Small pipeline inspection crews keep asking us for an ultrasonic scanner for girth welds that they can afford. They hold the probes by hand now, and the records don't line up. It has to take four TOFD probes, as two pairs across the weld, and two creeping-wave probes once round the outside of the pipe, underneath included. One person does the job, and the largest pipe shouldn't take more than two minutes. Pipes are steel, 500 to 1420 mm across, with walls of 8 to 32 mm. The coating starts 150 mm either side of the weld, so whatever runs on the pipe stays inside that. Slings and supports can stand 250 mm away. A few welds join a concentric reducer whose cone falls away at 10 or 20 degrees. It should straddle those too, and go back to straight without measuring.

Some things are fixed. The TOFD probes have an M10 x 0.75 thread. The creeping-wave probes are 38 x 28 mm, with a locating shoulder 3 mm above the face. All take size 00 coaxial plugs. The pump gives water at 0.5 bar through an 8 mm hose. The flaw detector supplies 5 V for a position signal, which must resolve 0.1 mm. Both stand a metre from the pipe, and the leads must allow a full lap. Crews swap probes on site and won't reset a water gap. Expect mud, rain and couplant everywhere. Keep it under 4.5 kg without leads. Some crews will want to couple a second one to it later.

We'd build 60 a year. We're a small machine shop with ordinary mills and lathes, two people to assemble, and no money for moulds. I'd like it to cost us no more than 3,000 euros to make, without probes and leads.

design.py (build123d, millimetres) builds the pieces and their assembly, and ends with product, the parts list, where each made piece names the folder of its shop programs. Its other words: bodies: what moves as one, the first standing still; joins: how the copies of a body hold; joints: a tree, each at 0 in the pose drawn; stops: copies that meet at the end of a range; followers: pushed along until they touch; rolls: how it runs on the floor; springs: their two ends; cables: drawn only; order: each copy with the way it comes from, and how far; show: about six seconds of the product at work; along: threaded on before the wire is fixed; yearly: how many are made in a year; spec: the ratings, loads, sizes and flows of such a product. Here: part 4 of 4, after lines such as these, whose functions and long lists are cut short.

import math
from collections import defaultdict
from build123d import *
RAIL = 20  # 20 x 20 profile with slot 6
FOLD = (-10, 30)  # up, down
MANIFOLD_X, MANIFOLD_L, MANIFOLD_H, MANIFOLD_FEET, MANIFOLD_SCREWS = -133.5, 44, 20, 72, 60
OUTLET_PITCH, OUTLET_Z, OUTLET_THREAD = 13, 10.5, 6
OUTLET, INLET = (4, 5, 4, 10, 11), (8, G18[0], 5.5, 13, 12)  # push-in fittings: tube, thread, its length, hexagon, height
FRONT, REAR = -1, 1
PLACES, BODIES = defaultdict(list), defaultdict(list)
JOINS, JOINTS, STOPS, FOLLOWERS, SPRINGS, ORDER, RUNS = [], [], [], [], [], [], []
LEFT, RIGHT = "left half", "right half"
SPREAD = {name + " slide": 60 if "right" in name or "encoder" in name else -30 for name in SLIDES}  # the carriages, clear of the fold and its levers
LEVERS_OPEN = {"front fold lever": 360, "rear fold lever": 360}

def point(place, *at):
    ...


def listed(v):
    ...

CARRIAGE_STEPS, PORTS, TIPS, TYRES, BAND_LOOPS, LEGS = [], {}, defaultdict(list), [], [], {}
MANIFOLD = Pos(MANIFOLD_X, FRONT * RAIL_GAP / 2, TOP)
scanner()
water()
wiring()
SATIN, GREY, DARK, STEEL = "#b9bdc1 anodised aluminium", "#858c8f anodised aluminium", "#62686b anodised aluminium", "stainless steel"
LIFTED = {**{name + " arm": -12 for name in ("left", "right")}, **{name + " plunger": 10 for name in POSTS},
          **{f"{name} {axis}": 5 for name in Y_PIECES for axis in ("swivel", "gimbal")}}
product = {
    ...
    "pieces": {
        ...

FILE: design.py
        **{name: {"bought": f"{norm} {name.split()[-1]}", "finish": STEEL} for name in PLACES
           for kind, norm in (("Cap screw", "ISO4762"), ("Button screw", "ISO7380"), ("Sunk screw", "ISO10642"), ("Set screw", "ISO4026")) if name.startswith(kind)},
    },
    # Bearings 686 and 684 are the sealed stainless kind, and the screws A4
    "bodies": {LEFT: BODIES[LEFT], **BODIES},
    # End screws, the collars' set screws and the screws of rails, wheels, swivel pins and splines go in with thread locker, which is not listed
    "joins": JOINS,
    # A carriage's range ends at its neighbour or at the rail's end; with the neighbours moved it has the whole rail
    "joints": sorted(JOINTS, key=lambda j: [j["name"] != "fold", not j["name"].endswith("slide"), "arm" not in j["name"] and "plunger" not in j["name"]]),
    "stops": STOPS,
    "followers": FOLLOWERS,
    "springs": SPRINGS,
    "rolls": {"along": [0, -1, 0], "wheels": TYRES},
    # Supply: the flaw detector and the pump, units of their own, through the 6 m umbilical. Nothing moves by power, so there is no drive and no stop circuit.
    #   +5 V, 25 mA: encoder plug, 4-core cable, gland, keyed socket J1 of the encoder board; channels A and B return in the same cable.
    #     Its crimped contacts pass the gland singly and are then latched into J1's plug; an encoder is changed together with its cable.
    #   Pulses to 500 V, under 1 mA mean: one 50 ohm coaxial lead to each TOFD probe and two to each creeping-wave probe, a size 00 plug at each end; the screens are the return.
    #   Water, 0.5 bar: hose coupling, 8 mm hose, inline valve, manifold, six branches, Y-pieces, two barbs on each wedge or frame, grooves in the soles.
    "cables": RUNS,
    "order": ORDER,
    "show": [
        {"move": LIFTED, "seconds": 0.5}, {"move": SPREAD, "seconds": 0.8}, {"move": LEVERS_OPEN, "seconds": 0.6}, {"move": {"fold": FOLD[0]}, "seconds": 0.5},
        {"move": {"fold": 0}, "seconds": 0.5}, {"move": dict.fromkeys(LEVERS_OPEN, 0), "seconds": 0.6}, {"move": dict.fromkeys(SPREAD, 0), "seconds": 0.8},
        {"move": dict.fromkeys(LIFTED, 0), "seconds": 0.5}, {"move": {"roll": 150}, "seconds": 2.5, "steady": True}],
    "spec": {
        "grams": 3600,
        "loads": [{"joint": "fold", "newton_metres": 36},  # both handles pull the wheels off the pipe
                  {"joint": "left arm", "newton_metres": 2.6}],  # a finger lifts the probe against the stop
        "flows": [{"of": "water", "bar": 0.5, "bore": 2.5, "in": listed(point(MANIFOLD, 0, 0, MANIFOLD_H + INLET[4])),
                   "out": listed(point(MANIFOLD, k * OUTLET_PITCH, side * (RAIL / 2 + OUTLET[4]), OUTLET_Z))} for k, side in ((-1, FRONT), (1, REAR))]},
}
